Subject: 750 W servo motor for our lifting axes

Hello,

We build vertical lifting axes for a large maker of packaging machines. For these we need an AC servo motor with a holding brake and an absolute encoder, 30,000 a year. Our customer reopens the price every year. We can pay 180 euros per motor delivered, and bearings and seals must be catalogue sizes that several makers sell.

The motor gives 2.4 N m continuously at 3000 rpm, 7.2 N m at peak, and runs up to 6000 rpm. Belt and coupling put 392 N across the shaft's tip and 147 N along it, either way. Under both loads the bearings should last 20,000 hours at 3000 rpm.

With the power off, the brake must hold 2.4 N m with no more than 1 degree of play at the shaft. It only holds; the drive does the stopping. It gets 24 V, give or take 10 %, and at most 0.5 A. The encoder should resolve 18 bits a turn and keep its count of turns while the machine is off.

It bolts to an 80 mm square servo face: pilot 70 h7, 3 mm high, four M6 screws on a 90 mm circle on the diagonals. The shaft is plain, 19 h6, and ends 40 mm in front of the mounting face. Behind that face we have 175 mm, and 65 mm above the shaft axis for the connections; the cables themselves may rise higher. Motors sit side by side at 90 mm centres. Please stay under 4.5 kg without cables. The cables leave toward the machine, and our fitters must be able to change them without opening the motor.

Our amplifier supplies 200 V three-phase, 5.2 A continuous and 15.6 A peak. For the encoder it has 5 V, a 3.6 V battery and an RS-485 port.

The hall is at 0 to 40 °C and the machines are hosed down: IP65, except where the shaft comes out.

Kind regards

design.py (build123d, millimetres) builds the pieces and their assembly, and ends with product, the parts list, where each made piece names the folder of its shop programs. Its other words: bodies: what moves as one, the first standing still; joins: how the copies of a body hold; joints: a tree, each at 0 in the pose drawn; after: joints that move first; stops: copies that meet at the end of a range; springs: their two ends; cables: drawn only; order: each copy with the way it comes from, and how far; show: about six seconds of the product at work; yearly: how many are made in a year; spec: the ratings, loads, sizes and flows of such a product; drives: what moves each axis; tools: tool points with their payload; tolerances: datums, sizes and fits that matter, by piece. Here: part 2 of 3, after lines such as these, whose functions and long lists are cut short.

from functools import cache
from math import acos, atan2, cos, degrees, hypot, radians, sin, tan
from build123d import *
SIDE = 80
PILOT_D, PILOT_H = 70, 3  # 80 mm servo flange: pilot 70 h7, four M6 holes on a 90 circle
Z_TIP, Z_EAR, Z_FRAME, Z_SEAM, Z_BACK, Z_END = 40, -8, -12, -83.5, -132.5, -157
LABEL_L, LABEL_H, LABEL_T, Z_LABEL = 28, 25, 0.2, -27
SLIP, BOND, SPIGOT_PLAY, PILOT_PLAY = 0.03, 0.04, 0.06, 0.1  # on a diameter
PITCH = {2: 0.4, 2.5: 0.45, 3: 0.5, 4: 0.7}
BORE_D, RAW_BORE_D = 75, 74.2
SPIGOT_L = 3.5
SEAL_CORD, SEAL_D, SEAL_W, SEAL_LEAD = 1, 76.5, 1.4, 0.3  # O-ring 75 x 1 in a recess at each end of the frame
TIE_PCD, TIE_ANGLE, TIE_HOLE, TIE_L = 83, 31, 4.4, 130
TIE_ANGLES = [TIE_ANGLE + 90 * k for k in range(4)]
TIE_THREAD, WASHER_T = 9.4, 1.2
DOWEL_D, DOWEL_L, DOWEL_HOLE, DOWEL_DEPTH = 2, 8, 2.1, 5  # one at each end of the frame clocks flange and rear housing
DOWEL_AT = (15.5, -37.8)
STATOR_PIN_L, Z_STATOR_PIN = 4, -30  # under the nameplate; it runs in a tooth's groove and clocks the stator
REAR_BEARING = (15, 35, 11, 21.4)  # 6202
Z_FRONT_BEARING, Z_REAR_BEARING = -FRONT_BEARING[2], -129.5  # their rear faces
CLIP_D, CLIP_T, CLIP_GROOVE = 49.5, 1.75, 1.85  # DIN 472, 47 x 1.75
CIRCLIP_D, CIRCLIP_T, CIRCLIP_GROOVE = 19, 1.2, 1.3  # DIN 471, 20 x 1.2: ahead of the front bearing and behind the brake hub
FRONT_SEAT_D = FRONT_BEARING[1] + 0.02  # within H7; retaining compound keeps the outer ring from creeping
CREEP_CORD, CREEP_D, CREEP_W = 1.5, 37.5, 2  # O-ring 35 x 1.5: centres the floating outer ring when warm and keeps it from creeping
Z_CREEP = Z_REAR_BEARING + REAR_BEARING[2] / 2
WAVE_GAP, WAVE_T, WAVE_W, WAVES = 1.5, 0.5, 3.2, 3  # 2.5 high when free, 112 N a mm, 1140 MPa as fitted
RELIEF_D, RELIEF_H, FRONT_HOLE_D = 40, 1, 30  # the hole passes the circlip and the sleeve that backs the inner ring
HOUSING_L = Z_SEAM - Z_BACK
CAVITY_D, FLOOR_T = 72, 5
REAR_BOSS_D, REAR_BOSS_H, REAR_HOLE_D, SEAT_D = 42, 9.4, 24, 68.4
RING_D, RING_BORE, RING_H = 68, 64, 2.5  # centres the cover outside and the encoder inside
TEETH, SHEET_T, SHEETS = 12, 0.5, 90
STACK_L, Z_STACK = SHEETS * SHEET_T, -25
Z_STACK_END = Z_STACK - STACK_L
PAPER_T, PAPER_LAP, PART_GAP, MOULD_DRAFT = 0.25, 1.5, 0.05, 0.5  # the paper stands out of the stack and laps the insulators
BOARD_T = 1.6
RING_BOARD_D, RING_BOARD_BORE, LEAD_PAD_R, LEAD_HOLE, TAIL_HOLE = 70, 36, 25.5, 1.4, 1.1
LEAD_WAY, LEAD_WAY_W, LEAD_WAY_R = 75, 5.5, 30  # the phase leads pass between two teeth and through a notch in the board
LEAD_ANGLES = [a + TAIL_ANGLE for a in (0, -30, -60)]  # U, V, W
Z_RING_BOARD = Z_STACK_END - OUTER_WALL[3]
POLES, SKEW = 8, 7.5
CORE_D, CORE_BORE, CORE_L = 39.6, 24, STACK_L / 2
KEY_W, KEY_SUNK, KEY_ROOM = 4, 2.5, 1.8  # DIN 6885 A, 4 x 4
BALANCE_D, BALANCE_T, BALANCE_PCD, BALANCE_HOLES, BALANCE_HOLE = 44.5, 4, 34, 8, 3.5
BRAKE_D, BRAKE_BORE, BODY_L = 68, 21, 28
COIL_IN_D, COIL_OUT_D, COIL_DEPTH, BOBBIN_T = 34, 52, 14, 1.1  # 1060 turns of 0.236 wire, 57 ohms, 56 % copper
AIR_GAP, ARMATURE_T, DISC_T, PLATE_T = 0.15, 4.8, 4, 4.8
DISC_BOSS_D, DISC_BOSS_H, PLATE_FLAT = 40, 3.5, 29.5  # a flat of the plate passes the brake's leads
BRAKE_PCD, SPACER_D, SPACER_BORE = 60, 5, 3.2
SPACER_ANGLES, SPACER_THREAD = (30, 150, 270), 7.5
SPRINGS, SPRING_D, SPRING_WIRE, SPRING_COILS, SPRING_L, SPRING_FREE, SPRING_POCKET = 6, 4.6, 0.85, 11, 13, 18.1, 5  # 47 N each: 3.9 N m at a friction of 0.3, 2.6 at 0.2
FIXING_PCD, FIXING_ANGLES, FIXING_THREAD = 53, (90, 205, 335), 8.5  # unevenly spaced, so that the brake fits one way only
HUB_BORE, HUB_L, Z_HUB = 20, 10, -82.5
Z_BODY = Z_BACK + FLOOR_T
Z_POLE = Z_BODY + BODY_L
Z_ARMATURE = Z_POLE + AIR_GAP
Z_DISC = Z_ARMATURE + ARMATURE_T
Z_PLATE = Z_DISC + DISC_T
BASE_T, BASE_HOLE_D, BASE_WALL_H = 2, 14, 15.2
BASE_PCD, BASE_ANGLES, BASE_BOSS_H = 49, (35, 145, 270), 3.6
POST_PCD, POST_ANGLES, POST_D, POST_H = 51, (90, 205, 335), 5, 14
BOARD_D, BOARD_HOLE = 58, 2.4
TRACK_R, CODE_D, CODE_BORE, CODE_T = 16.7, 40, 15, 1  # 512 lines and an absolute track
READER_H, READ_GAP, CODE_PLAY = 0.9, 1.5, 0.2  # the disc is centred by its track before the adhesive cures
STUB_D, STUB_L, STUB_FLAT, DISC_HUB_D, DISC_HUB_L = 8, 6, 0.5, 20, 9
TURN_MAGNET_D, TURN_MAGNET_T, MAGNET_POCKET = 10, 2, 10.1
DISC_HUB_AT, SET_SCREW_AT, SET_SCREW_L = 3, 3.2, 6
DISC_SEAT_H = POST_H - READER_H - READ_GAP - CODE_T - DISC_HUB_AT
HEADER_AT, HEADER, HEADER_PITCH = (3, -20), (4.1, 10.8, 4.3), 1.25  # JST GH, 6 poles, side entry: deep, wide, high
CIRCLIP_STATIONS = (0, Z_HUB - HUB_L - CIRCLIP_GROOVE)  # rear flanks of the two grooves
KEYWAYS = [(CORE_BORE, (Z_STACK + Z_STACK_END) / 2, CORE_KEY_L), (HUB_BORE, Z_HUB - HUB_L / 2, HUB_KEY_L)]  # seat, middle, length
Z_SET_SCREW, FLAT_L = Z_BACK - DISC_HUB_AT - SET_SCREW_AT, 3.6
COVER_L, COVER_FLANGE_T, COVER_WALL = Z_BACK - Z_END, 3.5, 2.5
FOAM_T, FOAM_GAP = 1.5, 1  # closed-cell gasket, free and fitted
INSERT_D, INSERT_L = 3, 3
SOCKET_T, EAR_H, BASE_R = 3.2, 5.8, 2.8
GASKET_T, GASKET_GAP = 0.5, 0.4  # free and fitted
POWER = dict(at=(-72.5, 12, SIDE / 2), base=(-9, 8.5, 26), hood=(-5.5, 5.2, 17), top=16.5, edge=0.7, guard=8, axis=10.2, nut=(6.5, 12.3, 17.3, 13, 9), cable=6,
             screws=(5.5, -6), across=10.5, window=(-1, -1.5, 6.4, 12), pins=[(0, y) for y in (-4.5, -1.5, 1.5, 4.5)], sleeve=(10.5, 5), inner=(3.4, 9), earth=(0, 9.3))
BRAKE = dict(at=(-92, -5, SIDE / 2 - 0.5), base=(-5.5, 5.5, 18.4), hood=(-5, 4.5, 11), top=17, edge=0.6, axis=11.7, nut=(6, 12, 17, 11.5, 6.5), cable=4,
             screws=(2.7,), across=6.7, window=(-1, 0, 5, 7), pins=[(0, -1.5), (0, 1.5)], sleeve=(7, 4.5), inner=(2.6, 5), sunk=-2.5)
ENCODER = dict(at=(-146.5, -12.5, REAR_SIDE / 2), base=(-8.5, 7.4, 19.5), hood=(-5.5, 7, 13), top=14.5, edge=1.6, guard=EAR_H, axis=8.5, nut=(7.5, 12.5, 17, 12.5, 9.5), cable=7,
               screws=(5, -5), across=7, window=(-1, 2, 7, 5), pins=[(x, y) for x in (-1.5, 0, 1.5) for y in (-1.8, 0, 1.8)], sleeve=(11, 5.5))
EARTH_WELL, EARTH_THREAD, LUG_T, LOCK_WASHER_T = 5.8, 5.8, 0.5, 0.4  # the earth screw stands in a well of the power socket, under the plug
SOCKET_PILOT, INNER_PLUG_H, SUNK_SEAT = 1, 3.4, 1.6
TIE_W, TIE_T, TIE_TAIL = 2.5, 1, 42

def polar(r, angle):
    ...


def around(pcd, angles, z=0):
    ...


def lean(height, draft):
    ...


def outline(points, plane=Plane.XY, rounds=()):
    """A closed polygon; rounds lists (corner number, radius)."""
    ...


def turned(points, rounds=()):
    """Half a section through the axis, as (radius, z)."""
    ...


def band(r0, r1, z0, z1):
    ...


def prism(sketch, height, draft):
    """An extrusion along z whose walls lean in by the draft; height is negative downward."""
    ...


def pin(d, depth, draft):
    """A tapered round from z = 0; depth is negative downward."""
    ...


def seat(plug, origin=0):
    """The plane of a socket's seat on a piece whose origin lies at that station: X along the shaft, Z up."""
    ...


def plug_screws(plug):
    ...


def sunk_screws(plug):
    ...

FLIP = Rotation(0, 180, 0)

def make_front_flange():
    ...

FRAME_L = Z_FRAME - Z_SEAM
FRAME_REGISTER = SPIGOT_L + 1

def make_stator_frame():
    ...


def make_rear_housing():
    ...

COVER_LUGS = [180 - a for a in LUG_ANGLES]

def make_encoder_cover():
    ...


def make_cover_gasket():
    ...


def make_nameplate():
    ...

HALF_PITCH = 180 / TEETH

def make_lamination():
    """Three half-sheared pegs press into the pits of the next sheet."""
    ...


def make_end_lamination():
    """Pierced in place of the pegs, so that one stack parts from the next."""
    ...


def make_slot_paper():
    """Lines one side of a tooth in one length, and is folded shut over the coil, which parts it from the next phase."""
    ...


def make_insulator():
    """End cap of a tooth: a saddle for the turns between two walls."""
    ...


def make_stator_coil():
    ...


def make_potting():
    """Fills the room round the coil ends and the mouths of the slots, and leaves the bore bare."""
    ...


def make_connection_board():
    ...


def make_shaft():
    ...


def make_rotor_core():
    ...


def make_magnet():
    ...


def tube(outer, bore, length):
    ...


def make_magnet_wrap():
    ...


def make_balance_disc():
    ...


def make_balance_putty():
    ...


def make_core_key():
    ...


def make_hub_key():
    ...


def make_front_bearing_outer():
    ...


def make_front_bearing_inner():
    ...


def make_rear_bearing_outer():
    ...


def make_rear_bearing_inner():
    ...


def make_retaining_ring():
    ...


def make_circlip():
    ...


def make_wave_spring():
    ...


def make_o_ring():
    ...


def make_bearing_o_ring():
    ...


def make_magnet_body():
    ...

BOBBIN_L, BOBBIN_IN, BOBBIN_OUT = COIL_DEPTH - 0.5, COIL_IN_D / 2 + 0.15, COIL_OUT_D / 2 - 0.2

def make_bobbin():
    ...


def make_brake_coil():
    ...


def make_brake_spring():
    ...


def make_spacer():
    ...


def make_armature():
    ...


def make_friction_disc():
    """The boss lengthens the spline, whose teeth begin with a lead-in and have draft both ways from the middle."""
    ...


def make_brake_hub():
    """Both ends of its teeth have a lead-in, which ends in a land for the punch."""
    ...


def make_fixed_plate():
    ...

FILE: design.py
# ---------------------------------------------------------------- encoder
def make_encoder_base():
    inner, draft = BOARD_D / 2 + 0.1, lean(BASE_WALL_H, MOULD_DRAFT)
    with BuildPart() as part:
        revolve(turned([(BASE_HOLE_D / 2 - lean(BASE_T, 1), 0), (RING_BORE / 2 - 0.1, 0), (RING_BORE / 2 - 0.1 - lean(BASE_T, 1), BASE_T), (inner + BASE_T, BASE_T), (inner + BASE_T - draft, BASE_WALL_H),
                        (inner + draft, BASE_WALL_H), (inner, BASE_T), (BASE_HOLE_D / 2, BASE_T)], [(6, 0.5)]), Axis.Z)
        with Locations(*around(BASE_PCD, BASE_ANGLES, BASE_T)):
            add(pin(6.4, BASE_BOSS_H - BASE_T, 1))
        with Locations(*around(BASE_PCD, BASE_ANGLES, BASE_BOSS_H)):
            add(pin(3.5, -BASE_BOSS_H, 1), mode=Mode.SUBTRACT)
        with Locations(*around(POST_PCD, POST_ANGLES, BASE_T)):
            add(pin(POST_D, POST_H - BASE_T, MOULD_DRAFT))
        with BuildSketch(Plane.XY.offset(BASE_T), mode=Mode.PRIVATE) as rib:
            with Locations(((POST_PCD / 2 + inner) / 2 + 1.3, 0)):
                Rectangle(inner - POST_PCD / 2 - 0.6, 1.3)
        with Locations(*[Rotation(0, 0, a) for a in POST_ANGLES]):
            add(prism(rib.sketch, POST_H - BASE_T - 3, MOULD_DRAFT))
        with Locations(*around(POST_PCD, POST_ANGLES, POST_H)):
            add(pin(1.85, -5.8, MOULD_DRAFT), mode=Mode.SUBTRACT)
        with Locations(*around(POST_PCD, POST_ANGLES)):
            add(pin(2.4, 6.7, 1), mode=Mode.SUBTRACT)
        # notch through which the key reaches the hub's set screw
        add(prism(outline([(-inner - 4, -4), (-inner + 2, -4), (-inner + 2, 4), (-inner - 4, 4)], Plane.XY.offset(BASE_WALL_H)), 2 * BASE_T - BASE_WALL_H, 5), mode=Mode.SUBTRACT)
    return part.part


def disc_hub_profile():
    bore, pocket, boss, floor, c = STUB_D / 2, MAGNET_POCKET / 2, (CODE_BORE - CODE_PLAY) / 2, DISC_HUB_L - TURN_MAGNET_T, 0.3
    return [(bore + c, 0), (DISC_HUB_D / 2, 0), (DISC_HUB_D / 2, DISC_SEAT_H), (boss, DISC_SEAT_H), (boss, DISC_HUB_L - c), (boss - c, DISC_HUB_L),
            (pocket + c, DISC_HUB_L), (pocket, DISC_HUB_L - c), (pocket, floor), (bore, floor), (bore, c)]


def make_disc_hub():
    with BuildPart() as part:
        revolve(turned(disc_hub_profile()), Axis.Z)
        with Locations(Plane((-DISC_HUB_D / 2, 0, SET_SCREW_AT), z_dir=(-1, 0, 0))):
            Hole(3 / 2, DISC_HUB_D / 2)
    return part.part


def make_code_disc():
    return tube(CODE_D, CODE_BORE, CODE_T)


def make_turn_magnet():
    with BuildPart() as part:
        Cylinder(TURN_MAGNET_D / 2, TURN_MAGNET_T, align=(Align.CENTER, Align.CENTER, Align.MIN))
    return part.part


def make_encoder_board():
    with BuildPart() as part:
        with BuildSketch():
            Circle(BOARD_D / 2)
            with Locations(*around(POST_PCD, POST_ANGLES)):
                Circle(BOARD_HOLE / 2, mode=Mode.SUBTRACT)
        extrude(amount=BOARD_T)
    return part.part


def make_board_header():
    deep, wide, high = HEADER
    with BuildPart() as part:
        Box(deep, wide, high, align=(Align.CENTER, Align.CENTER, Align.MIN))
        with Locations((deep / 2, 0, 0.6)):
            Box(2 * (deep - 0.8), wide - 2, 2.6, align=(Align.CENTER, Align.CENTER, Align.MIN), mode=Mode.SUBTRACT)
            Box(2 * (deep - 0.8), 3, 3.1, align=(Align.CENTER, Align.CENTER, Align.MIN), mode=Mode.SUBTRACT)  # key
    return part.part


def make_harness_plug():
    deep, wide, _ = HEADER
    with BuildPart() as part:
        with Locations((0.8 - deep / 2, 0, 0.6)):
            Box(5.7, wide - 2, 2.6, align=(Align.MIN, Align.CENTER, Align.MIN))
            Box(5.7, 3, 3.1, align=(Align.MIN, Align.CENTER, Align.MIN))
    return part.part


# ---------------------------------------------------------------- plugs
def slab(x0, x1, width, z, r):
    with BuildSketch(Plane.XY.offset(z)) as sketch:
        with Locations(((x0 + x1) / 2, 0)):
            RectangleRounded(x1 - x0, width, r)
    return sketch.sketch


def socket_nose(plug, play=0.0):
    """One corner is cut, so that the plug goes on one way only."""
    x = max(p[0] for p in plug["pins"]) + 1.5 + play
    y = max(p[1] for p in plug["pins"]) + 1.5 + play
    return outline([(-x, -y), (x, -y), (x, y - 0.8), (x - 0.8, y), (-x, y)], Plane.XY.offset(SOCKET_T))


def inner_plug(plug, play=0.0):
    """Carries the contacts that are crimped on the motor's leads, and latches into the socket from below."""
    x, y = (size / 2 + play for size in plug["inner"])
    with BuildPart() as part:
        extrude(outline([(-x, -y), (x, -y), (x, y - 0.8), (x - 0.8, y), (-x, y)], Plane((*plug["window"][:2], -SOCKET_PILOT))), INNER_PLUG_H)
    return part.part


def socket_gasket(plug):
    x, y, along, across = plug["window"]
    with BuildPart() as part:
        extrude(slab(*plug["base"], 0, BASE_R), GASKET_T)
        with Locations((x, y)):
            Box(along, across, 4 * GASKET_T, mode=Mode.SUBTRACT)
        with Locations(*plug_screws(plug), *sunk_screws(plug)):
            Hole(1.1)
        if "earth" in plug:
            with Locations(plug["earth"]):
                Hole(EARTH_WELL / 2)
    return part.part


def socket(plug):
    x, y, along, across = plug["window"]
    x0, x1, width = plug["base"]
    with BuildPart() as part:
        extrude(slab(x0, x1, width, GASKET_GAP, BASE_R), SOCKET_T - GASKET_GAP)
        if len(plug["screws"]) > 1:  # the rear screws hold the socket, the front ones the plug
            with Locations(*[(*p, SOCKET_T) for p in plug_screws(plug)[2:]]):
                Cylinder(2.2, EAR_H - SOCKET_T, align=(Align.CENTER, Align.CENTER, Align.MIN))
        extrude(socket_nose(plug), 3)
        with Locations(*[(*p, SOCKET_T + 3) for p in plug["pins"]]):
            Cylinder(0.4, 2.5, align=(Align.CENTER, Align.CENTER, Align.MIN))  # contacts
        with BuildSketch(Plane.XY.offset(GASKET_GAP)):
            with Locations((x, y)):
                RectangleRounded(along - 0.4, across - 0.4, 2)
        extrude(amount=-GASKET_GAP - SOCKET_PILOT)  # pilot in the window
        with Locations(*plug_screws(plug)):
            Hole(1.1)
        for p in sunk_screws(plug):
            with Locations((*p, SOCKET_T)):
                CounterBoreHole(1.1, 2.1, SOCKET_T - SUNK_SEAT)
        if "inner" in plug:
            add(inner_plug(plug, 0.05), mode=Mode.SUBTRACT)
        if "earth" in plug:
            with Locations(plug["earth"]):
                Hole(EARTH_WELL / 2)
                add(make_earth_tag(), mode=Mode.SUBTRACT)
    return part.part


def neck_d(plug):
    return plug["nut"][3] - 2


def angled_plug(plug):
    x0, x1, width = plug["hood"]
    start, ribs_end = plug["nut"][:2]
    front = plug["screws"][0]
    cable_line = Plane((0, 0, plug["axis"]), z_dir=(1, 0, 0))
    with BuildPart() as part:
        extrude(slab(x0, x1, width, SOCKET_T, plug["edge"] + 0.2), plug["top"] - SOCKET_T)
        fillet(part.edges().group_by(Axis.Z)[-1], plug["edge"])
        with BuildSketch(cable_line.offset(x1 - 1)):
            Circle(neck_d(plug) / 2)
        extrude(amount=ribs_end - 1 - x1 + 1)
        # ears for the two front screws, and a guard between them and the rear ones
        with BuildSketch(Plane.XY.offset(SOCKET_T)):
            with Locations((front, 0)):
                SlotCenterToCenter(2 * plug["across"], 4.8, rotation=90)
            with Locations((start - 0.1, 0)):
                Rectangle(10, plug["nut"][3] - 2, align=(Align.MIN, Align.CENTER), mode=Mode.SUBTRACT)
        extrude(amount=EAR_H - SOCKET_T)
        if len(plug["screws"]) > 1:
            extrude(slab(plug["screws"][1] + 2.6, front - 1, plug["base"][2] - 1.2, SOCKET_T, 0.5), plug["guard"] - SOCKET_T)
        with Locations(*[(*p, EAR_H if k < 2 else 0) for k, p in enumerate(plug_screws(plug))]):
            Cylinder(2.3, plug["top"], align=(Align.CENTER, Align.CENTER, Align.MIN), mode=Mode.SUBTRACT)
        with Locations(*plug_screws(plug)[:2]):
            Hole(1.1)
        # latch window and gate dimple on top
        with Locations((x1 - 1, 0, plug["top"])):
            Box(2.4, 2.2, 2, mode=Mode.SUBTRACT)
        with Locations(((x0 + x1) / 2 + 0.5, 0, plug["top"])):
            Hole(0.6, 0.3)
        # recess for the socket's nose with its contact holes, and the cable's bore
        extrude(socket_nose(plug, 0.1), 3.1, mode=Mode.SUBTRACT)
        with Locations(*[(*p, SOCKET_T + 3) for p in plug["pins"]]):
            Cylinder(0.4, 3, align=(Align.CENTER, Align.CENTER, Align.MIN), mode=Mode.SUBTRACT)
        with BuildSketch(cable_line.offset(x1 - 2)):
            Circle(plug["cable"] / 2 + 0.1)
        extrude(amount=ribs_end, mode=Mode.SUBTRACT)
    return part.part


def plug_nut(plug, ribs):
    start, ribs_end, end, d, small = plug["nut"]
    a, b, bore = ribs_end - start, end - start, plug["cable"] / 2 + 0.2
    with BuildPart() as part:
        revolve(turned([(neck_d(plug) / 2, 0), (d / 2 - 0.3, 0), (d / 2, 0.3), (d / 2, a), (small / 2, b), (bore, b), (bore, a + 1.5), (neck_d(plug) / 2 - 0.6, a + 1.5),
                        (neck_d(plug) / 2, a)], [(3, 3), (4, 0.4)]), Axis.Z)
        if ribs:
            with PolarLocations(d / 2, ribs):
                Box(0.7, 0.55, a, align=(Align.CENTER, Align.CENTER, Align.MIN), mode=Mode.SUBTRACT)
    return part.part


def cable_bush(plug):
    return tube(neck_d(plug) - 1.2, plug["cable"], 2.8)


def marker_sleeve(plug):
    d, length = plug["sleeve"]
    with BuildPart() as part:
        revolve(turned([(plug["cable"] / 2, 0), (d / 2, 0), (d / 2, length), (d / 2 - 0.7, length), (plug["cable"] / 2, 1)], [(1, 0.5)]), Axis.Z)
    return part.part


def make_power_gasket():
    return socket_gasket(POWER)


def make_brake_gasket():
    return socket_gasket(BRAKE)


def make_encoder_gasket():
    return socket_gasket(ENCODER)


def make_power_socket():
    return socket(POWER)


def make_brake_socket():
    return socket(BRAKE)


def make_encoder_socket():
    return socket(ENCODER)


def make_power_lead_plug():
    return inner_plug(POWER)


def make_brake_lead_plug():
    return inner_plug(BRAKE)


def make_power_plug():
    return angled_plug(POWER)


def make_brake_plug():
    return angled_plug(BRAKE)


def make_encoder_plug():
    return angled_plug(ENCODER)


def make_power_nut():
    return plug_nut(POWER, 36)


def make_brake_nut():
    return plug_nut(BRAKE, 30)


def make_encoder_nut():
    return plug_nut(ENCODER, 0)


def make_power_bush():
    return cable_bush(POWER)


def make_brake_bush():
    return cable_bush(BRAKE)


def make_encoder_bush():
    return cable_bush(ENCODER)


def make_power_sleeve():
    return marker_sleeve(POWER)


def make_brake_sleeve():
    return marker_sleeve(BRAKE)


def make_encoder_sleeve():
    return marker_sleeve(ENCODER)


def make_earth_tag():
    """The eye of the socket's earth contact: it lies on bare metal of the frame, and steps up over the gasket to its pin.."""
    rim, reach, step = EARTH_WELL / 2, POWER["earth"][1] - POWER["pins"][-1][1], 1.5
    with BuildPart() as part:
        with BuildSketch():
            Circle(rim - 0.2)
            Circle(1.35, mode=Mode.SUBTRACT)
        extrude(amount=LUG_T)
        side = [(-2, 0), (-2, LUG_T), (0.1 - rim, LUG_T), (0.1 - rim, step + LUG_T), (-reach, step + LUG_T), (-reach, step), (-0.4 - rim, step), (-0.4 - rim, LUG_T), (0.1 - rim, 0)]
        extrude(outline(side, Plane.YZ), 1.2, both=True)
    return part.part


def bundle():
    """The three cables touch each other inside a tie: middle and radius of the encoder, brake and power cable."""
    e, b, p = (plug["cable"] / 2 for plug in (ENCODER, BRAKE, POWER))
    angle = degrees(acos(((e + b) ** 2 + (e + p) ** 2 - (b + p) ** 2) / (2 * (e + b) * (e + p))))
    return [((0, 0), e), ((e + b, 0), b), (polar(e + p, -angle), p)]


def cable_tie(tail):
    head = bundle()[1][0][0] + bundle()[1][1]
    with BuildPart() as part:
        for more, mode in ((TIE_T, Mode.ADD), (0, Mode.SUBTRACT)):
            with BuildSketch(mode=Mode.PRIVATE) as loop:
                with BuildLine():
                    tangents = []
                    for (a, ra), (b, rb) in zip(bundle(), bundle()[1:] + bundle()[:1]):
                        way = degrees(atan2(b[1] - a[1], b[0] - a[0]) + acos((ra - rb) / hypot(b[0] - a[0], b[1] - a[1])))
                        tangents.append(Line(Vector(a) + polar(ra + more, way), Vector(b) + polar(rb + more, way)))
                    for first, second in zip(tangents, tangents[1:] + tangents[:1]):
                        TangentArc(first @ 1, second @ 0, tangent=first % 1)
                make_face()
            extrude(loop.sketch, TIE_W / 2, both=True, mode=mode)
        with Locations((head + 0.1, 0)):
            Box(3.6, 4.4, TIE_W + 2.2, align=(Align.MIN, Align.CENTER, Align.CENTER))
        with Locations((head + 3.5, 0.6)):
            Box(tail, TIE_T, TIE_W, align=(Align.MIN, Align.CENTER, Align.CENTER))
    return part.part


def make_cable_tie():
    return cable_tie(TIE_TAIL)


def make_trimmed_tie():
    return cable_tie(2)


# ---------------------------------------------------------------- standard parts
def screw(d, length, head, key=0.0, recess=0.0):
    """head: its half section from the shank outward and up to the axis."""
    tip, top = 0.12 * d, head[-1][1]
    with BuildPart() as part:
        revolve(turned([(0, -length), (d / 2 - tip, -length), (d / 2, tip - length), *head]), Axis.Z)
        with BuildSketch(Plane.XY.offset(top)):
            if key:
                RegularPolygon(key / 2, 6, major_radius=False)
            else:
                Rectangle(recess, recess / 5)
                Rectangle(recess / 5, recess)
        extrude(amount=-0.42 * d, mode=Mode.SUBTRACT)
    return part.part


def pan_screw(d, length, head_d, head_h):
    r = head_d / 2
    return screw(d, length, [(d / 2, 0), (r, 0), (r, 0.45 * head_h), (0.86 * r, 0.78 * head_h), (0.58 * r, head_h), (0, head_h)], recess=d)


def make_tie_screw():
    return screw(4, TIE_L, [(2, 0), (3.5, 0), (3.5, 3.6), (3.15, 4), (0, 4)], key=3)


def make_spring_washer():
    return tube(7, 4.1, WASHER_T)


def make_earth_washer():
    return tube(5.5, 2.7, LOCK_WASHER_T)


def make_cover_screw():
    return pan_screw(3, 10, 5.6, 2.4)


def make_base_screw():
    return pan_screw(3, 8, 5.6, 2.4)


def make_plug_screw():
    return pan_screw(2, 8, 4, 1.6)


def make_earth_screw():
    return pan_screw(2.5, 6, 5, 2.1)


def make_socket_screw():
    return pan_screw(2, 4, 4, 1.6)


def make_board_screw():
    return pan_screw(2.2, 6.5, 4.2, 1.8)


def make_brake_screw():
    return screw(4, 12, [(2, -2.48), (4.48, 0), (0, 0)], key=2.5)


def make_plate_screw():
    return screw(3, 20, [(1.5, 0), (2.85, 0), (2.85, 0.4), (2.3, 1.15), (1.4, 1.65), (0, 1.65)], key=2)


def make_set_screw():
    return screw(3, SET_SCREW_L, [(1.5, 0), (0, 0)], key=1.5)


def dowel(length):
    with BuildPart() as part:
        Cylinder(DOWEL_D / 2, length, align=(Align.CENTER, Align.CENTER, Align.MIN))
        chamfer(part.edges().filter_by(GeomType.CIRCLE), 0.2)
    return part.part


def make_dowel():
    return dowel(DOWEL_L)


def make_stator_pin():
    return dowel(STATOR_PIN_L)


def make_insert():
    with BuildPart() as part:
        revolve(band(1, INSERT_D / 2, -INSERT_L, 0), Axis.Z)
    return part.part


# ---------------------------------------------------------------- places
AXIS_H = SIDE / 2
MOTOR = Plane((0, 0, AXIS_H), x_dir=(0, 1, 0), z_dir=(1, 0, 0)).location


def at(station, angle=0, r=0):
    """Facing the shaft end, turned about the axis and moved out from it."""
    return MOTOR * Location((0, 0, station), (0, 0, angle)) * Location((r, 0, 0))


def back(station, angle=0, r=0):
    return at(station, angle, r) * FLIP


def behind(height, angle=0, r=0):
    """In the encoder's own frame."""
    return back(Z_BACK) * Location((0, 0, height), (0, 0, angle)) * Location((r, 0, 0))


def on(plug, x=0, y=0, z=0):
    return MOTOR * seat(plug).location * Location((x, y, z))


def on_cable(plug, x):
    return on(plug, x, 0, plug["axis"]) * Rotation(0, 90, 0)


def point(place):
    return [round(v, 2) for v in place.position]


# where the two ties sit on the encoder cable, the way it runs there, and the side on which their heads stand
TIE_PLANES = [Plane((-33.3, 2.4, 97.5), x_dir=(-0.45, 0.66, 0.6), z_dir=(0.71, -0.14, 0.69)), Plane((21, -1.6, 139.5), x_dir=(-0.3, 0.5, 0.8), z_dir=(0.9, 0.06, 0.3))]


def in_tie(k, cable, along=0):
    middle = bundle()[cable][0]
    return ["frame", point(TIE_PLANES[k].location * Location((*middle, along))), [round(v, 2) for v in TIE_PLANES[k].z_dir]]


def outer_cable(plug, number, *points):
    sleeve_end = plug["nut"][2] + plug["sleeve"][1]
    start = [["frame", point(on_cable(plug, x)), [1, 0, 0]] for x in (plug["hood"][1] - 2, sleeve_end - 2)]
    return {"d": plug["cable"], "finish": "black rubber", "through": start + [["frame", list(p), list(way)] for p, way in points] + [in_tie(0, number), in_tie(1, number), in_tie(1, number, 20)]}


def lead(d, colour, *points):
    return {"d": d, "finish": colour + " plastic", "through": [["frame", point(place), list(way)] for place, way in points]}


def tangent(angle):
    """Round the axis, from the plugs toward the far side."""
    return [0, *(round(v, 2) for v in polar(1, angle - 90))]


def phase_lead(k, colour):
    """From the lead plug between two teeth, through the board's notch, and in a bow to its pad. The bow lets the plug be drawn 10 mm out of the window."""
    (x, y), side, pad = POWER["window"][:2], 1.4 * (1 - k), LEAD_ANGLES[k]
    face, r = Z_RING_BOARD - BOARD_T, LEAD_PAD_R + 2.4 + 1.7 * k
    bow = [(at(face - 3.3, a, r), tangent(a)) for a in range(LEAD_WAY - 15, round(pad) + 15, -20)]
    return lead(1.3, colour, (on(POWER, x, y + 3 * (k - 1), -SOCKET_PILOT), (0, 0, -1)),
                (at(Z_RING_BOARD + 2, LEAD_WAY, 34) * Location((0, side, 0)), (-0.75, -0.25, -0.6)),
                (at(face, LEAD_WAY, 31.6 + 0.6 * k) * Location((0, side, 0)), (-1, 0.2, -0.5)), *bow, (at(face, pad, LEAD_PAD_R), (0.8, *tangent(pad)[1:])))


def brake_lead(side):
    """From the lead plug over the plate's flat, round a loop that lets the plug be drawn out of the window, and back over the armature to the coil."""
    (x, y), middle, bend = BRAKE["window"][:2], BRAKE["at"][1], 3.6 + side / 2
    low, high, front = PLATE_FLAT + 2.5, BRAKE_D / 2 + 0.8, Z_PLATE + PLATE_T - 1.5
    way = [(front - 1.5, -bend, low, (1, 0, 0)), (front + bend - 1.5, 0, low, (0, 1, 0)), (front - 1.5, bend, low, (-1, 0, 0)),
           (Z_DISC, bend, high, (-1, 0, 0)), (Z_POLE - 1, bend, high, (-1, 0, 0)), (Z_POLE - 5, bend, low - 1.5, (0, 0, -1)), (Z_POLE - 5, bend, BOBBIN_OUT - 0.2, (0, 0, -1))]
    return lead(0.9, "yellow", (on(BRAKE, x, y - side, -SOCKET_PILOT), (0, 0, -1)), *[(at(z) * Location((middle + across, up, 0)), heading) for z, across, up, heading in way])


def encoder_lead(k, colour):
    """5 V, 0 V, battery, shield and the RS-485 pair, side by side. They go the long way round, so that the cover can be lifted and the plug reached."""
    d, n = 0.7, k - 2.5
    outward, high = n * (d + 0.05), POST_H + BOARD_T + 2.8
    r = outward - HEADER_AT[1]
    return lead(d, colour, *[(on(ENCODER, -3, 2 + outward, -deep), (0, 0, -1)) for deep in (SOCKET_PILOT, 4.5)], (behind(high, 100, r), (0, 0.98, -0.17)), (behind(high, 180, r), (0, 0, -1)),
                (HEADER_PLACE * Location((4.4, HEADER_PITCH * n, 1.9)), (0, -1, 0)))


TOOTH_ANGLES = [2 * HALF_PITCH * k for k in range(TEETH)]
POLE_ANGLES = [SKEW / 2 + 360 / POLES * k for k in range(POLES)]
Z_MIDDLE = Z_STACK - STACK_L / 2
CORE_PLACES = [at(Z_MIDDLE), at(Z_MIDDLE) * Rotation(180, 0, 0)]
HEADER_PLACE = behind(POST_H + BOARD_T) * Location((*HEADER_AT, 0), (0, 0, 180))
EARTH_PLACE = on(POWER, *POWER["earth"])
PLUGS = {"Power": POWER, "Brake": BRAKE, "Encoder": ENCODER}

if __name__ == "__main__":
    lamination, insulator, coil, core, magnet = make_lamination(), make_insulator(), make_stator_coil(), make_rotor_core(), make_magnet()
    end_lamination, paper, circlip, frame_dowel, socket_screw = make_end_lamination(), make_slot_paper(), make_circlip(), make_dowel(), make_socket_screw()
    seal, spring, spacer, putty, washer, insert = make_o_ring(), make_brake_spring(), make_spacer(), make_balance_putty(), make_spring_washer(), make_insert()
    tie_screw, cover_screw, base_screw, plug_screw = make_tie_screw(), make_cover_screw(), make_base_screw(), make_plug_screw()
    board_screw, brake_screw, plate_screw, balance_disc = make_board_screw(), make_brake_screw(), make_plate_screw(), make_balance_disc()
    assembly = Compound(children=[
        at(0) * make_front_flange(),  # Front flange-1
        at(Z_SEAM) * make_stator_frame(),  # Stator frame-1
        at(Z_BACK) * make_rear_housing(),  # Rear housing-1
        behind(0) * make_encoder_cover(),  # Encoder cover-1
        behind((FOAM_GAP - FOAM_T) / 2) * make_cover_gasket(),  # Cover gasket-1
        Location((Z_LABEL, -SIDE / 2, AXIS_H), (90, 0, 0)) * make_nameplate(),  # Nameplate-1
        *[at(z) * seal for z in (Z_FRAME - SEAL_W / 2, Z_SEAM + SEAL_W / 2)],  # O-ring
        *[at(z) * Location((*DOWEL_AT, -DOWEL_L / 2)) * frame_dowel for z in (Z_FRAME, Z_SEAM)],  # Dowel
        at(Z_STATOR_PIN, 180, SIDE / 2 - STATOR_PIN_L) * Rotation(0, 90, 0) * make_stator_pin(),  # Stator pin-1
        *[back(Z_BACK, a, TIE_PCD / 2) * washer for a in TIE_ANGLES],  # Spring washer
        *[back(Z_BACK - WASHER_T, a, TIE_PCD / 2) * tie_screw for a in TIE_ANGLES],  # Tie screw
        *[behind(COVER_FLANGE_T, a, TIE_PCD / 2) * cover_screw for a in COVER_LUGS],  # Cover screw
        *[at(Z_STACK_END + k * SHEET_T, a) * lamination for a in TOOTH_ANGLES for k in range(SHEETS - 1)],  # Stator lamination
        *[at(Z_STACK - SHEET_T, a) * end_lamination for a in TOOTH_ANGLES],  # End lamination
        *[at(Z_MIDDLE, a) * Rotation(turn, 0, 0) * paper for a in TOOTH_ANGLES for turn in (0, 180)],  # Slot paper
        *[at(z, a) * Rotation(turn, 0, 0) * insulator for a in TOOTH_ANGLES for z, turn in ((Z_STACK, 0), (Z_STACK_END, 180))],  # Insulator
        *[at(Z_MIDDLE, a) * coil for a in TOOTH_ANGLES],  # Stator coil
        at(Z_MIDDLE) * make_potting(),  # Stator potting-1
        back(Z_RING_BOARD) * make_connection_board(),  # Connection board-1
        at(0) * make_shaft(),  # Shaft-1
        at(KEYWAYS[0][1], 0, CORE_BORE / 2 - KEY_SUNK) * make_core_key(),  # Core key-1
        at(KEYWAYS[1][1], 0, HUB_BORE / 2 - KEY_SUNK) * make_hub_key(),  # Hub key-1
        *[place * core for place in CORE_PLACES],  # Rotor core
        *[place * Location((0, 0, 0.1), (0, 0, a)) * magnet for place in CORE_PLACES for a in POLE_ANGLES],  # Rotor magnet
        at(Z_STACK_END + 0.5) * make_magnet_wrap(),  # Rotor wrap-1
        *[place * Location((0, 0, CORE_L)) * balance_disc for place in CORE_PLACES],  # Balance disc
        *[place * Location((BALANCE_PCD / 2, 0, CORE_L)) * putty for place in CORE_PLACES],  # Balance putty
        at(Z_FRONT_BEARING) * make_front_bearing_outer(),  # Front bearing outer-1
        at(Z_FRONT_BEARING) * make_front_bearing_inner(),  # Front bearing inner-1
        at(Z_FRONT_BEARING - CLIP_T - 0.05) * make_retaining_ring(),  # Retaining ring-1
        at(Z_REAR_BEARING) * make_rear_bearing_outer(),  # Rear bearing outer-1
        at(Z_REAR_BEARING) * make_rear_bearing_inner(),  # Rear bearing inner-1
        at(Z_REAR_BEARING - WAVE_GAP) * make_wave_spring(),  # Wave spring-1
        at(Z_CREEP) * make_bearing_o_ring(),  # Bearing O-ring-1
        *[at(z + (CIRCLIP_GROOVE - CIRCLIP_T) / 2) * circlip for z in CIRCLIP_STATIONS],  # Circlip
        at(Z_BODY) * make_magnet_body(),  # Brake magnet body-1
        at(Z_POLE - COIL_DEPTH) * make_bobbin(),  # Brake bobbin-1
        at(Z_POLE - COIL_DEPTH + BOBBIN_T) * make_brake_coil(),  # Brake coil-1
        *[at(Z_ARMATURE - SPRING_L, 360 / SPRINGS * k, BRAKE_PCD / 2) * spring for k in range(SPRINGS)],  # Brake spring
        *[at(Z_POLE, a, BRAKE_PCD / 2) * spacer for a in SPACER_ANGLES],  # Brake spacer
        at(Z_ARMATURE) * make_armature(),  # Brake armature-1
        at(Z_DISC) * make_friction_disc(),  # Friction disc-1
        at(Z_HUB - HUB_L) * make_brake_hub(),  # Brake hub-1
        at(Z_PLATE) * make_fixed_plate(),  # Brake plate-1
        *[at(Z_PLATE + PLATE_T, a, BRAKE_PCD / 2) * plate_screw for a in SPACER_ANGLES],  # Plate screw
        *[back(Z_BACK + 0.12, a, FIXING_PCD / 2) * brake_screw for a in FIXING_ANGLES],  # Brake screw
        behind(0) * make_encoder_base(),  # Encoder base-1
        *[behind(BASE_BOSS_H, a, BASE_PCD / 2) * base_screw for a in BASE_ANGLES],  # Base screw
        behind(DISC_HUB_AT) * make_disc_hub(),  # Disc hub-1
        behind(DISC_HUB_AT + DISC_SEAT_H) * make_code_disc(),  # Code disc-1
        behind(DISC_HUB_AT + DISC_HUB_L - TURN_MAGNET_T) * make_turn_magnet(),  # Turn magnet-1
        at(Z_SET_SCREW, 0, STUB_D / 2 - STUB_FLAT + SET_SCREW_L) * Rotation(0, 90, 0) * make_set_screw(),  # Set screw-1
        behind(POST_H) * make_encoder_board(),  # Encoder board-1
        *[behind(POST_H + BOARD_T, a, POST_PCD / 2) * board_screw for a in POST_ANGLES],  # Board screw
        HEADER_PLACE * make_board_header(),  # Board header-1
        HEADER_PLACE * make_harness_plug(),  # Harness plug-1
        *[on(ENCODER, *p) * insert for p in plug_screws(ENCODER)],  # Insert
        EARTH_PLACE * make_earth_tag(),  # Earth tag-1
        EARTH_PLACE * Location((0, 0, LUG_T)) * make_earth_washer(),  # Earth washer-1
        EARTH_PLACE * Location((0, 0, LUG_T + LOCK_WASHER_T)) * make_earth_screw(),  # Earth screw-1
        on(POWER, z=(GASKET_GAP - GASKET_T) / 2) * make_power_gasket(),  # Power gasket-1
        on(BRAKE, z=(GASKET_GAP - GASKET_T) / 2) * make_brake_gasket(),  # Brake gasket-1
        on(ENCODER, z=(GASKET_GAP - GASKET_T) / 2) * make_encoder_gasket(),  # Encoder gasket-1
        on(POWER) * make_power_socket(),  # Power socket-1
        on(BRAKE) * make_brake_socket(),  # Brake socket-1
        on(ENCODER) * make_encoder_socket(),  # Encoder socket-1
        on(POWER) * make_power_lead_plug(),  # Power lead plug-1
        on(BRAKE) * make_brake_lead_plug(),  # Brake lead plug-1
        *[on(BRAKE, *p, SUNK_SEAT) * socket_screw for p in sunk_screws(BRAKE)],  # Socket screw
        on(POWER) * make_power_plug(),  # Power plug-1
        on(BRAKE) * make_brake_plug(),  # Brake plug-1
        on(ENCODER) * make_encoder_plug(),  # Encoder plug-1
        on_cable(POWER, POWER["nut"][1] - 1.15) * make_power_bush(),  # Power bush-1
        on_cable(BRAKE, BRAKE["nut"][1] - 1.15) * make_brake_bush(),  # Brake bush-1
        on_cable(ENCODER, ENCODER["nut"][1] - 1.15) * make_encoder_bush(),  # Encoder bush-1
        on_cable(POWER, POWER["nut"][0]) * make_power_nut(),  # Power nut-1
        on_cable(BRAKE, BRAKE["nut"][0]) * make_brake_nut(),  # Brake nut-1
        on_cable(ENCODER, ENCODER["nut"][0]) * make_encoder_nut(),  # Encoder nut-1

        on_cable(POWER, POWER["nut"][2]) * make_power_sleeve(),  # Power marker sleeve-1
        on_cable(BRAKE, BRAKE["nut"][2]) * make_brake_sleeve(),  # Brake marker sleeve-1
        on_cable(ENCODER, ENCODER["nut"][2]) * make_encoder_sleeve(),  # Encoder marker sleeve-1
        *[on(plug, *p, EAR_H) * plug_screw for plug in PLUGS.values() for p in plug_screws(plug)],  # Plug screw
        TIE_PLANES[0].location * make_cable_tie(),  # Cable tie-1
        TIE_PLANES[1].location * make_trimmed_tie(),  # Trimmed cable tie-1
    ])


def copies(name, count):
    return [f"{name}-{k + 1}" for k in range(count)]


def sheet(tooth, k):
    return f"End lamination-{tooth + 1}" if k == SHEETS - 1 else f"Stator lamination-{tooth * (SHEETS - 1) + k + 1}"


def put(names, way, travel):
    return {"put": names if isinstance(names, list) else [names], "from": list(way), "travel": travel}


def laid(names, how):
    return {"put": names if isinstance(names, list) else [names], "in_place": how}


def made(folder, material, finish):
    return {"folder": folder, "material": material, "finish": finish}


def bought(name, material, finish, grams, **more):
    return {"bought": name, "material": material, "finish": finish, "grams": grams, **more}


def tooth_group(t):
    front, rear = 2 * t + 1, 2 * t + 2
    sideways = [round(v, 3) for v in at(0, TOOTH_ANGLES[t]).y_axis.direction]
    return {"group": f"tooth {t + 1}", "steps": [
        {"put": [sheet(t, 0)]}, *[put(sheet(t, k), FRONT, 2) for k in range(1, SHEETS)], put(f"Insulator-{front}", FRONT, 10), put(f"Insulator-{rear}", REAR, 10),
        put(f"Slot paper-{front}", sideways, 10), put(f"Slot paper-{rear}", [-v for v in sideways], 10), laid(f"Stator coil-{t + 1}", "wound")]}


def plug_pieces(name, kind, grams):
    plug, unit = PLUGS[name], f"right-angle {name.lower()} connector, {kind}, IP65"
    start, ribs_end = plug["nut"][:2]
    thread = {"d": neck_d(plug), "pitch": 0.75}
    inlet = f"socket of the {unit}"  # its lead plug and earth tag are sold with it
    return {
        **({f"{name} lead plug": bought(inlet, "PBT-GF30 V0", "white plastic", 0.1 * grams)} if "inner" in plug else {}),
        **({"Earth tag": bought(inlet, "brass C260", "tin", 0.1)} if "earth" in plug else {}),
        f"{name} gasket": bought(f"gasket of the {name.lower()} socket", "rubber NBR", "black rubber", 0.2),
        f"{name} socket": bought(inlet, "PBT-GF30 V0", PLUG_BLACK, grams),
        f"{name} plug": bought(f"plug of the {unit}", "PBT-GF30 V0", PLUG_BLACK, 1.5 * grams,
                               threads=[{"male": True, **thread, "from": [start, 0, plug["axis"]], "to": [ribs_end - 1, 0, plug["axis"]]}]),
        f"{name} bush": bought(f"cable bush for {plug['cable']} mm cable", "rubber NBR", "black rubber", 0.2),
        f"{name} nut": bought(f"cable nut of the {unit}", "PBT-GF30 V0", PLUG_BLACK, 0.6,
                              threads=[{"male": False, **thread, "from": [0, 0, 0], "to": [0, 0, ribs_end - start]}]),
        f"{name} marker sleeve": bought(f"marker sleeve for {plug['cable']} mm cable", "PVC", "white plastic", 0.2),
    }


def socket_steps(name, parts, screws):
    """The lead plug is drawn out through the window and latched into the socket, which is then screwed down."""
    inlet = f"{name.lower()} inlet"
    return [{"group": inlet, "steps": [{"put": [f"{name} socket-1", *parts]}, put(f"{name} gasket-1", DOWN, 10), put(f"{name} lead plug-1", DOWN, 10)]},
            put("@" + inlet, UP, 20), put(screws, UP, 20)]


def plug_steps(name, screws):
    end = f"{name.lower()} cable end"
    return [{"group": end, "steps": [{"put": [f"{name} plug-1"]}, put(f"{name} bush-1", FRONT, 10), put(f"{name} nut-1", FRONT, 15), put(f"{name} marker sleeve-1", FRONT, 10)]},
            put("@" + end, UP, 20), put([f"Plug screw-{k}" for k in screws], UP, 20)]


FRONT, REAR, UP, DOWN, FAR, NEAR = (1, 0, 0), (-1, 0, 0), (0, 0, 1), (0, 0, -1), (0, 1, 0), (0, -1, 0)
PAINT, PLUG_BLACK = "#3f3b3a paint", "#26282b plastic"
MAGNET_WAYS = [(place * Location((0, 0, 0), (0, 0, a))).x_axis.direction for place in CORE_PLACES for a in POLE_ANGLES]

product = {
    "name": "AC servo motor with holding brake and absolute encoder, 750 W, 80 mm flange",
    "yearly": 30000,
    "pieces": {
        "Front flange": made("front_flange", "aluminium A380", "aluminium"),
        "Stator frame": made("stator_frame", "aluminium 6063-T6", PAINT),
        "Rear housing": made("rear_housing", "aluminium A380", PAINT),
        "Encoder cover": made("encoder_cover", "PBT-GF30 V0", "#413f40 plastic"),
        "Cover gasket": made("cover_gasket", "foam", "black rubber"),  # closed-cell EPDM
        "Nameplate": made("nameplate", "PET", "#c9d2d2 plastic"),
        "Stator lamination": made("lamination", "electrical steel M400-50A", "steel"),
        "End lamination": made("end_lamination", "electrical steel M400-50A", "steel"),
        "Insulator": made("insulator", "PBT-GF30 V0", "#e4dcc4 plastic"),
        "Connection board": made("connection_board", "FR4", "green plastic"),
        "Shaft": made("shaft", "steel C45", "steel"),
        "Rotor core": made("rotor_core", "sintered steel", "steel"),
        "Balance disc": made("balance_disc", "brass C260", "brass"),
        "Brake magnet body": made("magnet_body", "mild steel S235", "zinc steel"),
        "Brake bobbin": made("bobbin", "PBT-GF30 V0", "#e4dcc4 plastic"),
        "Brake spring": made("brake_spring", "spring steel", "steel"),
        "Brake spacer": made("spacer", "free-cutting steel 11SMnPb30", "zinc steel"),
        "Brake armature": made("armature", "mild steel S235", "zinc steel"),
        "Friction disc": made("friction_disc", "bakelite", "#5b4a38 plastic"),  # phenolic friction compound, 0.3 or more on steel
        "Brake hub": made("brake_hub", "sintered steel", "steel"),
        "Brake plate": made("fixed_plate", "mild steel S235", "zinc steel"),
        "Encoder base": made("encoder_base", "PPS-GF40", "black plastic"),
        "Disc hub": made("disc_hub", "aluminium 6061-T6", "aluminium"),
        "Encoder board": made("encoder_board", "FR4", "green plastic"),
        "Stator coil": bought("enamelled copper wire 0.75 mm, grade 2, class 180, 38 turns wound on the tooth", "copper", "copper", 19),
        "Slot paper": bought("aramid and polyester slot paper 0.25 mm, class F, cut and folded on the tooth", "PET", "#f0e6c8 plastic", 0.3),
        "Brake coil": bought("enamelled copper wire 0.236 mm, 1060 turns under a wrap of tape, brake coil 24 V 10 W 57 ohms for 2.4 N m", "copper", "copper", 57),
        "Stator potting": bought("filled epoxy potting resin, class F", "epoxy resin", "#d8cfb4 plastic", 35),
        "Rotor magnet": bought("NdFeB N42SH arc magnet 14.2 x 22.3 x 3", "neodymium magnet", "nickel", 5.9),
        "Rotor wrap": bought("glass-fibre banding tape 0.2 mm", "glass fibre", "clear", 2.4),
        "Balance putty": bought("epoxy balancing putty", "epoxy resin", "#3f6fb0 plastic", 0.1),
        "Core key": bought("parallel key DIN 6885 A 4 x 4 x 36", "steel C45", "steel", 4.4),
        "Hub key": bought("parallel key DIN 6885 A 4 x 4 x 8", "steel C45", "steel", 0.9),
        "Front bearing outer": {"bought": "BEARING 6204"},  # both bearings with contact seals and C3 clearance
        "Front bearing inner": {"bought": "BEARING 6204"},
        "Rear bearing outer": {"bought": "BEARING 6202"},
        "Rear bearing inner": {"bought": "BEARING 6202"},
        "Retaining ring": bought("circlip DIN 472 47 x 1.75", "spring steel", "blackened steel", 6.9, flexible=True),
        "Circlip": bought("circlip DIN 471 20 x 1.2", "spring steel", "blackened steel", 1.3, flexible=True),
        "Wave spring": bought("wave spring washer 34.4 x 28 x 0.5, three waves, 2.5 high when free, for a 6202 bearing, 110 N at 1.5", "spring steel", "blackened steel", 1.2, flexible=True),
        "Bearing O-ring": {"bought": "ORING 35x1.5", "material": "rubber FKM"},
        "Dowel": {"bought": f"ISO2338 {DOWEL_D}x{DOWEL_L}"},
        "Stator pin": {"bought": f"ISO2338 {DOWEL_D}x{STATOR_PIN_L}"},
        "O-ring": {"bought": "ORING 75x1", "material": "rubber NBR"},
        "Code disc": bought("reflective chrome-on-glass absolute encoder disc 40 x 15 x 1, 512 lines", "glass", "chrome", 2.7),
        "Turn magnet": bought("NdFeB N35SH disc magnet 10 x 2, two poles across", "neodymium magnet", "nickel", 1.2),
        **plug_pieces("Power", "4 poles, 250 V 9 A, 27 A peak", 4),
        **plug_pieces("Brake", "2 poles, 24 V 1 A", 1.5),
        **plug_pieces("Encoder", "9 poles, shielded", 3),
        "Board header": bought("JST GH wire-to-board connector, 6 poles, side entry", "PA6-GF30 V0", "#efe8d2 plastic", 0.2),
        "Harness plug": bought("JST GH wire-to-board connector, 6 poles, side entry", "PA6-GF30 V0", "white plastic", 0.1),
        "Earth washer": bought("serrated lock washer DIN 6798 A 2.7, captive on its screw", "spring steel", "zinc steel", 0.05),
        "Cable tie": bought("cable tie 2.5 x 100", "PA6", "black plastic", 0.5),
        "Trimmed cable tie": bought("cable tie 2.5 x 100", "PA6", "black plastic", 0.3),
        "Spring washer": bought("spring washer DIN 7980 M4, captive on its screw", "spring steel", "blackened steel", 0.2),
        "Tie screw": bought("through-bolt M4 x 130, hexagon socket head, class 12.9", "bolt steel 23MnB4", "blackened steel", 13.9,
                            threads=[{"male": True, "d": 4, "pitch": PITCH[4], "from": [0, 0, 20 - TIE_L], "to": [0, 0, -TIE_L]}]),
        # Screws without a lock washer go into metal with threadlocker. On the power socket it also seals the one hole that is open
        # to the inside; the hole in front of it ends on the bonded stator. It isn't listed as a join
        "Cover screw": {"bought": "ISO7045 M3x10"},
        "Base screw": {"bought": "ISO7045 M3x8"},
        "Plug screw": {"bought": "ISO7045 M2x8"},
        "Socket screw": {"bought": "ISO7045 M2x4", "finish": "blackened steel"},
        "Earth screw": {"bought": "ISO7045 M2.5x6"},
        "Board screw": {"bought": "TAPPING 2.2x6.5"},
        "Brake screw": {"bought": "ISO10642 M4x12"},
        "Plate screw": {"bought": "ISO7380 M3x20"},
        "Set screw": {"bought": "ISO4026 M3x6"},
        "Insert": {"bought": "INSERT M2x3"},
    },
    "bodies": {
        "frame": ["Stator frame-1"],
        "rotor": ["Shaft-1", "Core key-1", "Hub key-1", *copies("Rotor core", 2), *copies("Rotor magnet", 2 * POLES), "Rotor wrap-1", *copies("Balance disc", 2), *copies("Balance putty", 2),
                  "Front bearing inner-1", "Rear bearing inner-1", *copies("Circlip", 2), "Brake hub-1", "Disc hub-1", "Code disc-1", "Turn magnet-1", "Set screw-1"],
        "armature": ["Brake armature-1"],
        "disc": ["Friction disc-1"],
    },
    "joins": [
        *[[sheet(t, k), sheet(t, k + 1), "press"] for t in range(TEETH) for k in range(SHEETS - 1)],
        *[[sheet(t, SHEETS // 2), sheet((t + 1) % TEETH, SHEETS // 2), "weld"] for t in range(TEETH)],
        *[[sheet(t, SHEETS // 3), "Stator frame-1", "glue"] for t in range(TEETH)],
        *[[coil, "Stator potting-1", "glue"] for coil in copies("Stator coil", TEETH)],
        *[[coil, "Connection board-1", "solder"] for coil in copies("Stator coil", TEETH)],
        ["Stator potting-1", "Stator frame-1", "glue"],
        *[[dowel_pin, "Stator frame-1", "press"] for dowel_pin in (*copies("Dowel", 2), "Stator pin-1")],
        *[[ring, "Shaft-1", "press"] for ring in ("Front bearing inner-1", "Rear bearing inner-1")],
        # retaining compound for 175 C takes up the play; the keys carry the torque
        *[[hub, "Shaft-1", "glue"] for hub in (*copies("Rotor core", 2), *copies("Balance disc", 2), "Brake hub-1")],
        ["Front bearing outer-1", "Front flange-1", "glue"],
        *[[clip, "Shaft-1", "snap"] for clip in copies("Circlip", 2)],
        *[[magnet, f"Rotor core-{k // POLES + 1}", "glue"] for k, magnet in enumerate(copies("Rotor magnet", 2 * POLES))],
        *[[f"Balance disc-{k}", f"Rotor core-{k}", "glue"] for k in (1, 2)],
        *[[f"Balance putty-{k}", f"Balance disc-{k}", "glue"] for k in (1, 2)],
        *[["Rotor wrap-1", magnet, "glue"] for magnet in copies("Rotor magnet", 2 * POLES)],
        ["Retaining ring-1", "Front flange-1", "snap"],  # let into its groove with pliers
        ["Brake bobbin-1", "Brake magnet body-1", "glue"],  # potted in its groove with the coil
        ["Brake coil-1", "Brake bobbin-1", "tie"],  # wound on it
        ["Code disc-1", "Disc hub-1", "glue"],
        ["Turn magnet-1", "Disc hub-1", "glue"],
        ["Board header-1", "Encoder board-1", "solder"],
        *[[insert, "Encoder cover-1", "press"] for insert in copies("Insert", 4)],  # knurled and set hot
        ["Nameplate-1", "Stator frame-1", "glue"],
    ],
    "joints": [
        {"name": "brake", "type": "slide", "on": "frame", "moves": "armature", "at": point(at(Z_ARMATURE)), "axis": REAR, "range": [0, AIR_GAP]},
        {"name": "shaft", "type": "hinge", "on": "frame", "moves": "rotor", "at": point(at(0)), "axis": FRONT, "after": {"brake": AIR_GAP}},
        {"name": "disc float", "type": "slide", "on": "rotor", "moves": "disc", "at": point(at(Z_DISC)), "axis": REAR, "range": [0, AIR_GAP], "after": {"brake": AIR_GAP}},
    ],
    "stops": [
        {"joint": "brake", "at": 0, "between": ["Brake armature-1", "Friction disc-1"]},
        {"joint": "brake", "at": AIR_GAP, "between": ["Brake armature-1", "Brake magnet body-1"]},
        {"joint": "disc float", "at": 0, "between": ["Friction disc-1", "Brake plate-1"]},
        {"joint": "disc float", "at": AIR_GAP, "between": ["Friction disc-1", "Brake armature-1"]},
    ],
    "springs": [{"copy": f"Brake spring-{k + 1}", "from": ["frame", point(at(Z_ARMATURE - SPRING_L, 360 / SPRINGS * k, BRAKE_PCD / 2))],
                 "to": ["armature", point(at(Z_ARMATURE, 360 / SPRINGS * k, BRAKE_PCD / 2))]} for k in range(SPRINGS)],
    "drives": [
        {"joint": "shaft", "by": ["Stator coil-1", "Rotor magnet-1"], "rated": 2.4, "peak": 7.2, "speed": 6000 * 6, "brake": True},
    ],
    "tools": [{"on": "Shaft-1", "at": point(at(Z_TIP)), "payload_kg": 40}],
    # Supply rails, all from the amplifier's cabinet, which also holds their breaker and fuses:
    #   200 V three-phase from its inverter, 5.2 A rated and 15.6 A peak: power cable, power socket, lead plug, leads U, V, W, connection board, coils.
    #       The fourth core is the earth: its contact ends in the earth tag, on its own screw in the frame.
    #   24 V, 0.42 A through the amplifier's brake relay and the stop button, with a varistor: brake cable, brake socket, lead plug, two leads, brake coil.
    #       The stop button also opens the contactor ahead of the inverter.
    #   5 V, under 150 mA and the 3.6 V battery, with the RS-485 pair to the amplifier's encoder input: encoder cable, socket, harness, encoder board.
    "cables": [
        outer_cable(ENCODER, 0, ((-89, -18.4, 91.8), (1, 0, -0.17)), ((-59.3, -4.6, 86), (0.83, 0.56, 0))),
        outer_cable(BRAKE, 1, ((-58, 0, 91.1), (0.85, 0.5, 0.18))),
        outer_cable(POWER, 2),
        # once the socket is on, silicone fixes the bows of the phase leads to the board
        phase_lead(0, "red"), phase_lead(1, "white"), phase_lead(2, "black"),
        brake_lead(-1), brake_lead(1),
        *[encoder_lead(k, colour) for k, colour in enumerate(("red", "black", "orange", "grey", "blue", "white"))],
    ],
    "order": [
        *[tooth_group(t) for t in range(TEETH)],
        {"group": "stator", "steps": [{"put": ["@tooth 1"]}, *[put(f"@tooth {t + 1}", FRONT, 65) for t in range(1, TEETH)], put("Connection board-1", REAR, 10)]},
        {"group": "wound frame", "steps": [
            {"put": ["Stator frame-1"]}, put("Stator pin-1", NEAR, 10), put("Dowel-1", FRONT, 10), put("Dowel-2", REAR, 10), put("@stator", FRONT, 75), laid("Stator potting-1", "poured"),
            *socket_steps("Power", ["Earth tag-1"], ["Plug screw-3", "Plug screw-4"]), put("Earth washer-1", UP, 10), put("Earth screw-1", UP, 10)]},
        {"group": "rotor", "steps": [
            {"put": ["Shaft-1"]}, put("Balance disc-1", REAR, 135), put("Core key-1", FAR, 10), put("Rotor core-1", REAR, 130), put("Rotor core-2", REAR, 110), put("Balance disc-2", REAR, 85),
            *[put(magnet, [round(v, 3) for v in way], 10) for magnet, way in zip(copies("Rotor magnet", 2 * POLES), MAGNET_WAYS)],
            laid("Rotor wrap-1", "wound"), put("Balance putty-1", FRONT, 5), put("Balance putty-2", REAR, 5)]},
        # a splined mandrel centres the disc while the plate is screwed down
        {"group": "brake", "steps": [
            {"group": "brake winding", "steps": [{"put": ["Brake bobbin-1"]}, laid("Brake coil-1", "wound")]},
            {"put": ["Brake magnet body-1"]}, put("@brake winding", FRONT, 20), put(copies("Brake spring", SPRINGS), FRONT, 20), put(copies("Brake spacer", 3), FRONT, 10),
            put("Brake armature-1", FRONT, 15), put("Friction disc-1", FRONT, 10), put("Brake plate-1", FRONT, 10), put(copies("Plate screw", 3), FRONT, 20)]},
        {"group": "rear end", "steps": [{"put": ["Rear housing-1"]}, put("Wave spring-1", FRONT, 55), put("Bearing O-ring-1", FRONT, 55), put("O-ring-2", FRONT, 10)]},
        # a sleeve through the flange's hole backs the inner ring while the rotor is pressed in; from then on a centre holds the shaft's rear end
        {"put": ["Front flange-1"]},
        put(["Front bearing outer-1", "Front bearing inner-1"], REAR, 25), put("Retaining ring-1", REAR, 10), put("@rotor", REAR, 65), put("Circlip-1", FRONT, 45), put("O-ring-1", REAR, 145),
        put("@wound frame", REAR, 145), put("Hub key-1", FAR, 40), put("Brake hub-1", REAR, 70), put("Circlip-2", REAR, 55),
        # the brake is turned onto the spline in the open, with no press; only then is the rear bearing pressed on, and the housing slid over both.
        # The brake's lead plug waits on the plate's flat, under the window. The coil is switched on while the brake's screws are tightened, so that the disc floats
        put("@brake", REAR, 65), put(["Rear bearing outer-1", "Rear bearing inner-1"], REAR, 30), put("@rear end", REAR, 70),
        put(copies("Spring washer", 4), REAR, 10), put(copies("Tie screw", 4), REAR, 135), put(copies("Brake screw", 3), REAR, 20), *socket_steps("Brake", [], copies("Socket screw", 2)),
        put("Encoder base-1", REAR, 25), put(copies("Base screw", 3), REAR, 25),
        {"group": "code wheel", "steps": [{"put": ["Disc hub-1"]}, put("Code disc-1", REAR, 10), put("Turn magnet-1", REAR, 10)]},
        {"group": "reader", "steps": [{"put": ["Encoder board-1"]}, put("Board header-1", REAR, 10)]},
        # a run on the test stand then stores the reader's correction for eccentricity, and its angle to the poles
        put("@code wheel", REAR, 15), put("Set screw-1", FAR, 35), put("@reader", REAR, 10), put(copies("Board screw", 3), REAR, 15), put("Harness plug-1", FAR, 5), put("Cover gasket-1", REAR, 20),
        {"group": "cover", "steps": [
            {"put": ["Encoder cover-1"]}, put(copies("Insert", 4), UP, 10), put("Encoder gasket-1", UP, 10), put("Encoder socket-1", UP, 20), put(["Plug screw-9", "Plug screw-10"], UP, 20)]},
        put("@cover", REAR, 25), put(copies("Cover screw", 4), REAR, 35),
        *plug_steps("Power", (1, 2)), *plug_steps("Brake", (5, 6)), *plug_steps("Encoder", (7, 8)),
        put("Nameplate-1", NEAR, 10), laid(["Cable tie-1", "Trimmed cable tie-1"], "tied"),
    ],
    "show": [
        {"move": {"brake": AIR_GAP}, "seconds": 0.5},
        {"move": {"disc float": AIR_GAP / 2, "shaft": 90}, "seconds": 0.7},
        {"move": {"shaft": 1170}, "seconds": 2.3},
        {"move": {"shaft": 360}, "seconds": 1.8},
        {"move": {"disc float": 0}, "seconds": 0.2},
        {"move": {"brake": 0}, "seconds": 0.5},
    ],
    "tolerances": {
        # the faces with a place hold the reader's gap to 1.5 +-0.45 at the worst, and the wave spring's room to +-0.15 in nearly all motors
        "Front flange": {"general": "ISO 2768-mK", "datums": [[0, SIDE / 2 - 1, Z_FRAME], [(BORE_D - SPIGOT_PLAY) / 2, 0, Z_FRAME - SPIGOT_L / 2]], "features": [
            {"at": [PILOT_D / 2, 0, PILOT_H / 2], "size": "h7", "position": 0.03, "ra": 1.6},
            {"at": [FRONT_SEAT_D / 2, 0, Z_FRONT_BEARING / 2], "size": [-0.02, 0.005], "position": 0.03, "ra": 1.6},
            {"at": [(BORE_D - SPIGOT_PLAY) / 2, 0, Z_FRAME - SPIGOT_L / 2], "size": "js7"},
            {"at": [RELIEF_D / 2 + 1.5, 0, 0], "place": 0.05}]},
        "Stator frame": {"general": "ISO 2768-mK", "datums": [[0, SIDE / 2 - 1, FRAME_L], [BORE_D / 2, 0, FRAME_L / 2]], "features": [
            {"at": [BORE_D / 2, 0, FRAME_L / 2], "size": "H7", "ra": 1.6},
            {"at": [BORE_D / 2, 0, FRAME_REGISTER - 1], "size": "H7", "position": 0.03},
            {"at": [0, SIDE / 2 - 1, 0], "place": 0.05}]},
        "Rear housing": {"general": "ISO 2768-mK", "datums": [[0, SIDE / 2 - 1, HOUSING_L], [(BORE_D - SPIGOT_PLAY) / 2, 0, HOUSING_L + SPIGOT_L / 2]], "features": [
            {"at": [(BORE_D - SPIGOT_PLAY) / 2, 0, HOUSING_L + SPIGOT_L / 2], "size": "js7"},
            *[{"at": [REAR_BEARING[1] / 2, 0, Z_CREEP - Z_BACK + way * CREEP_W], "size": "H6", "position": 0.03, "ra": 0.8} for way in (-1, 1)],
            {"at": [RING_BORE / 2, 0, -RING_H / 2], "size": "H8", "position": 0.06},
            {"at": [REAR_HOLE_D / 2 + 3, 0, Z_REAR_BEARING - WAVE_GAP - Z_BACK], "place": 0.05},
            {"at": [RING_BORE / 2 - 3, 0, 0], "place": 0.05},
            {"at": [SEAT_D / 2 - 3, 0, FLOOR_T], "place": 0.1}]},
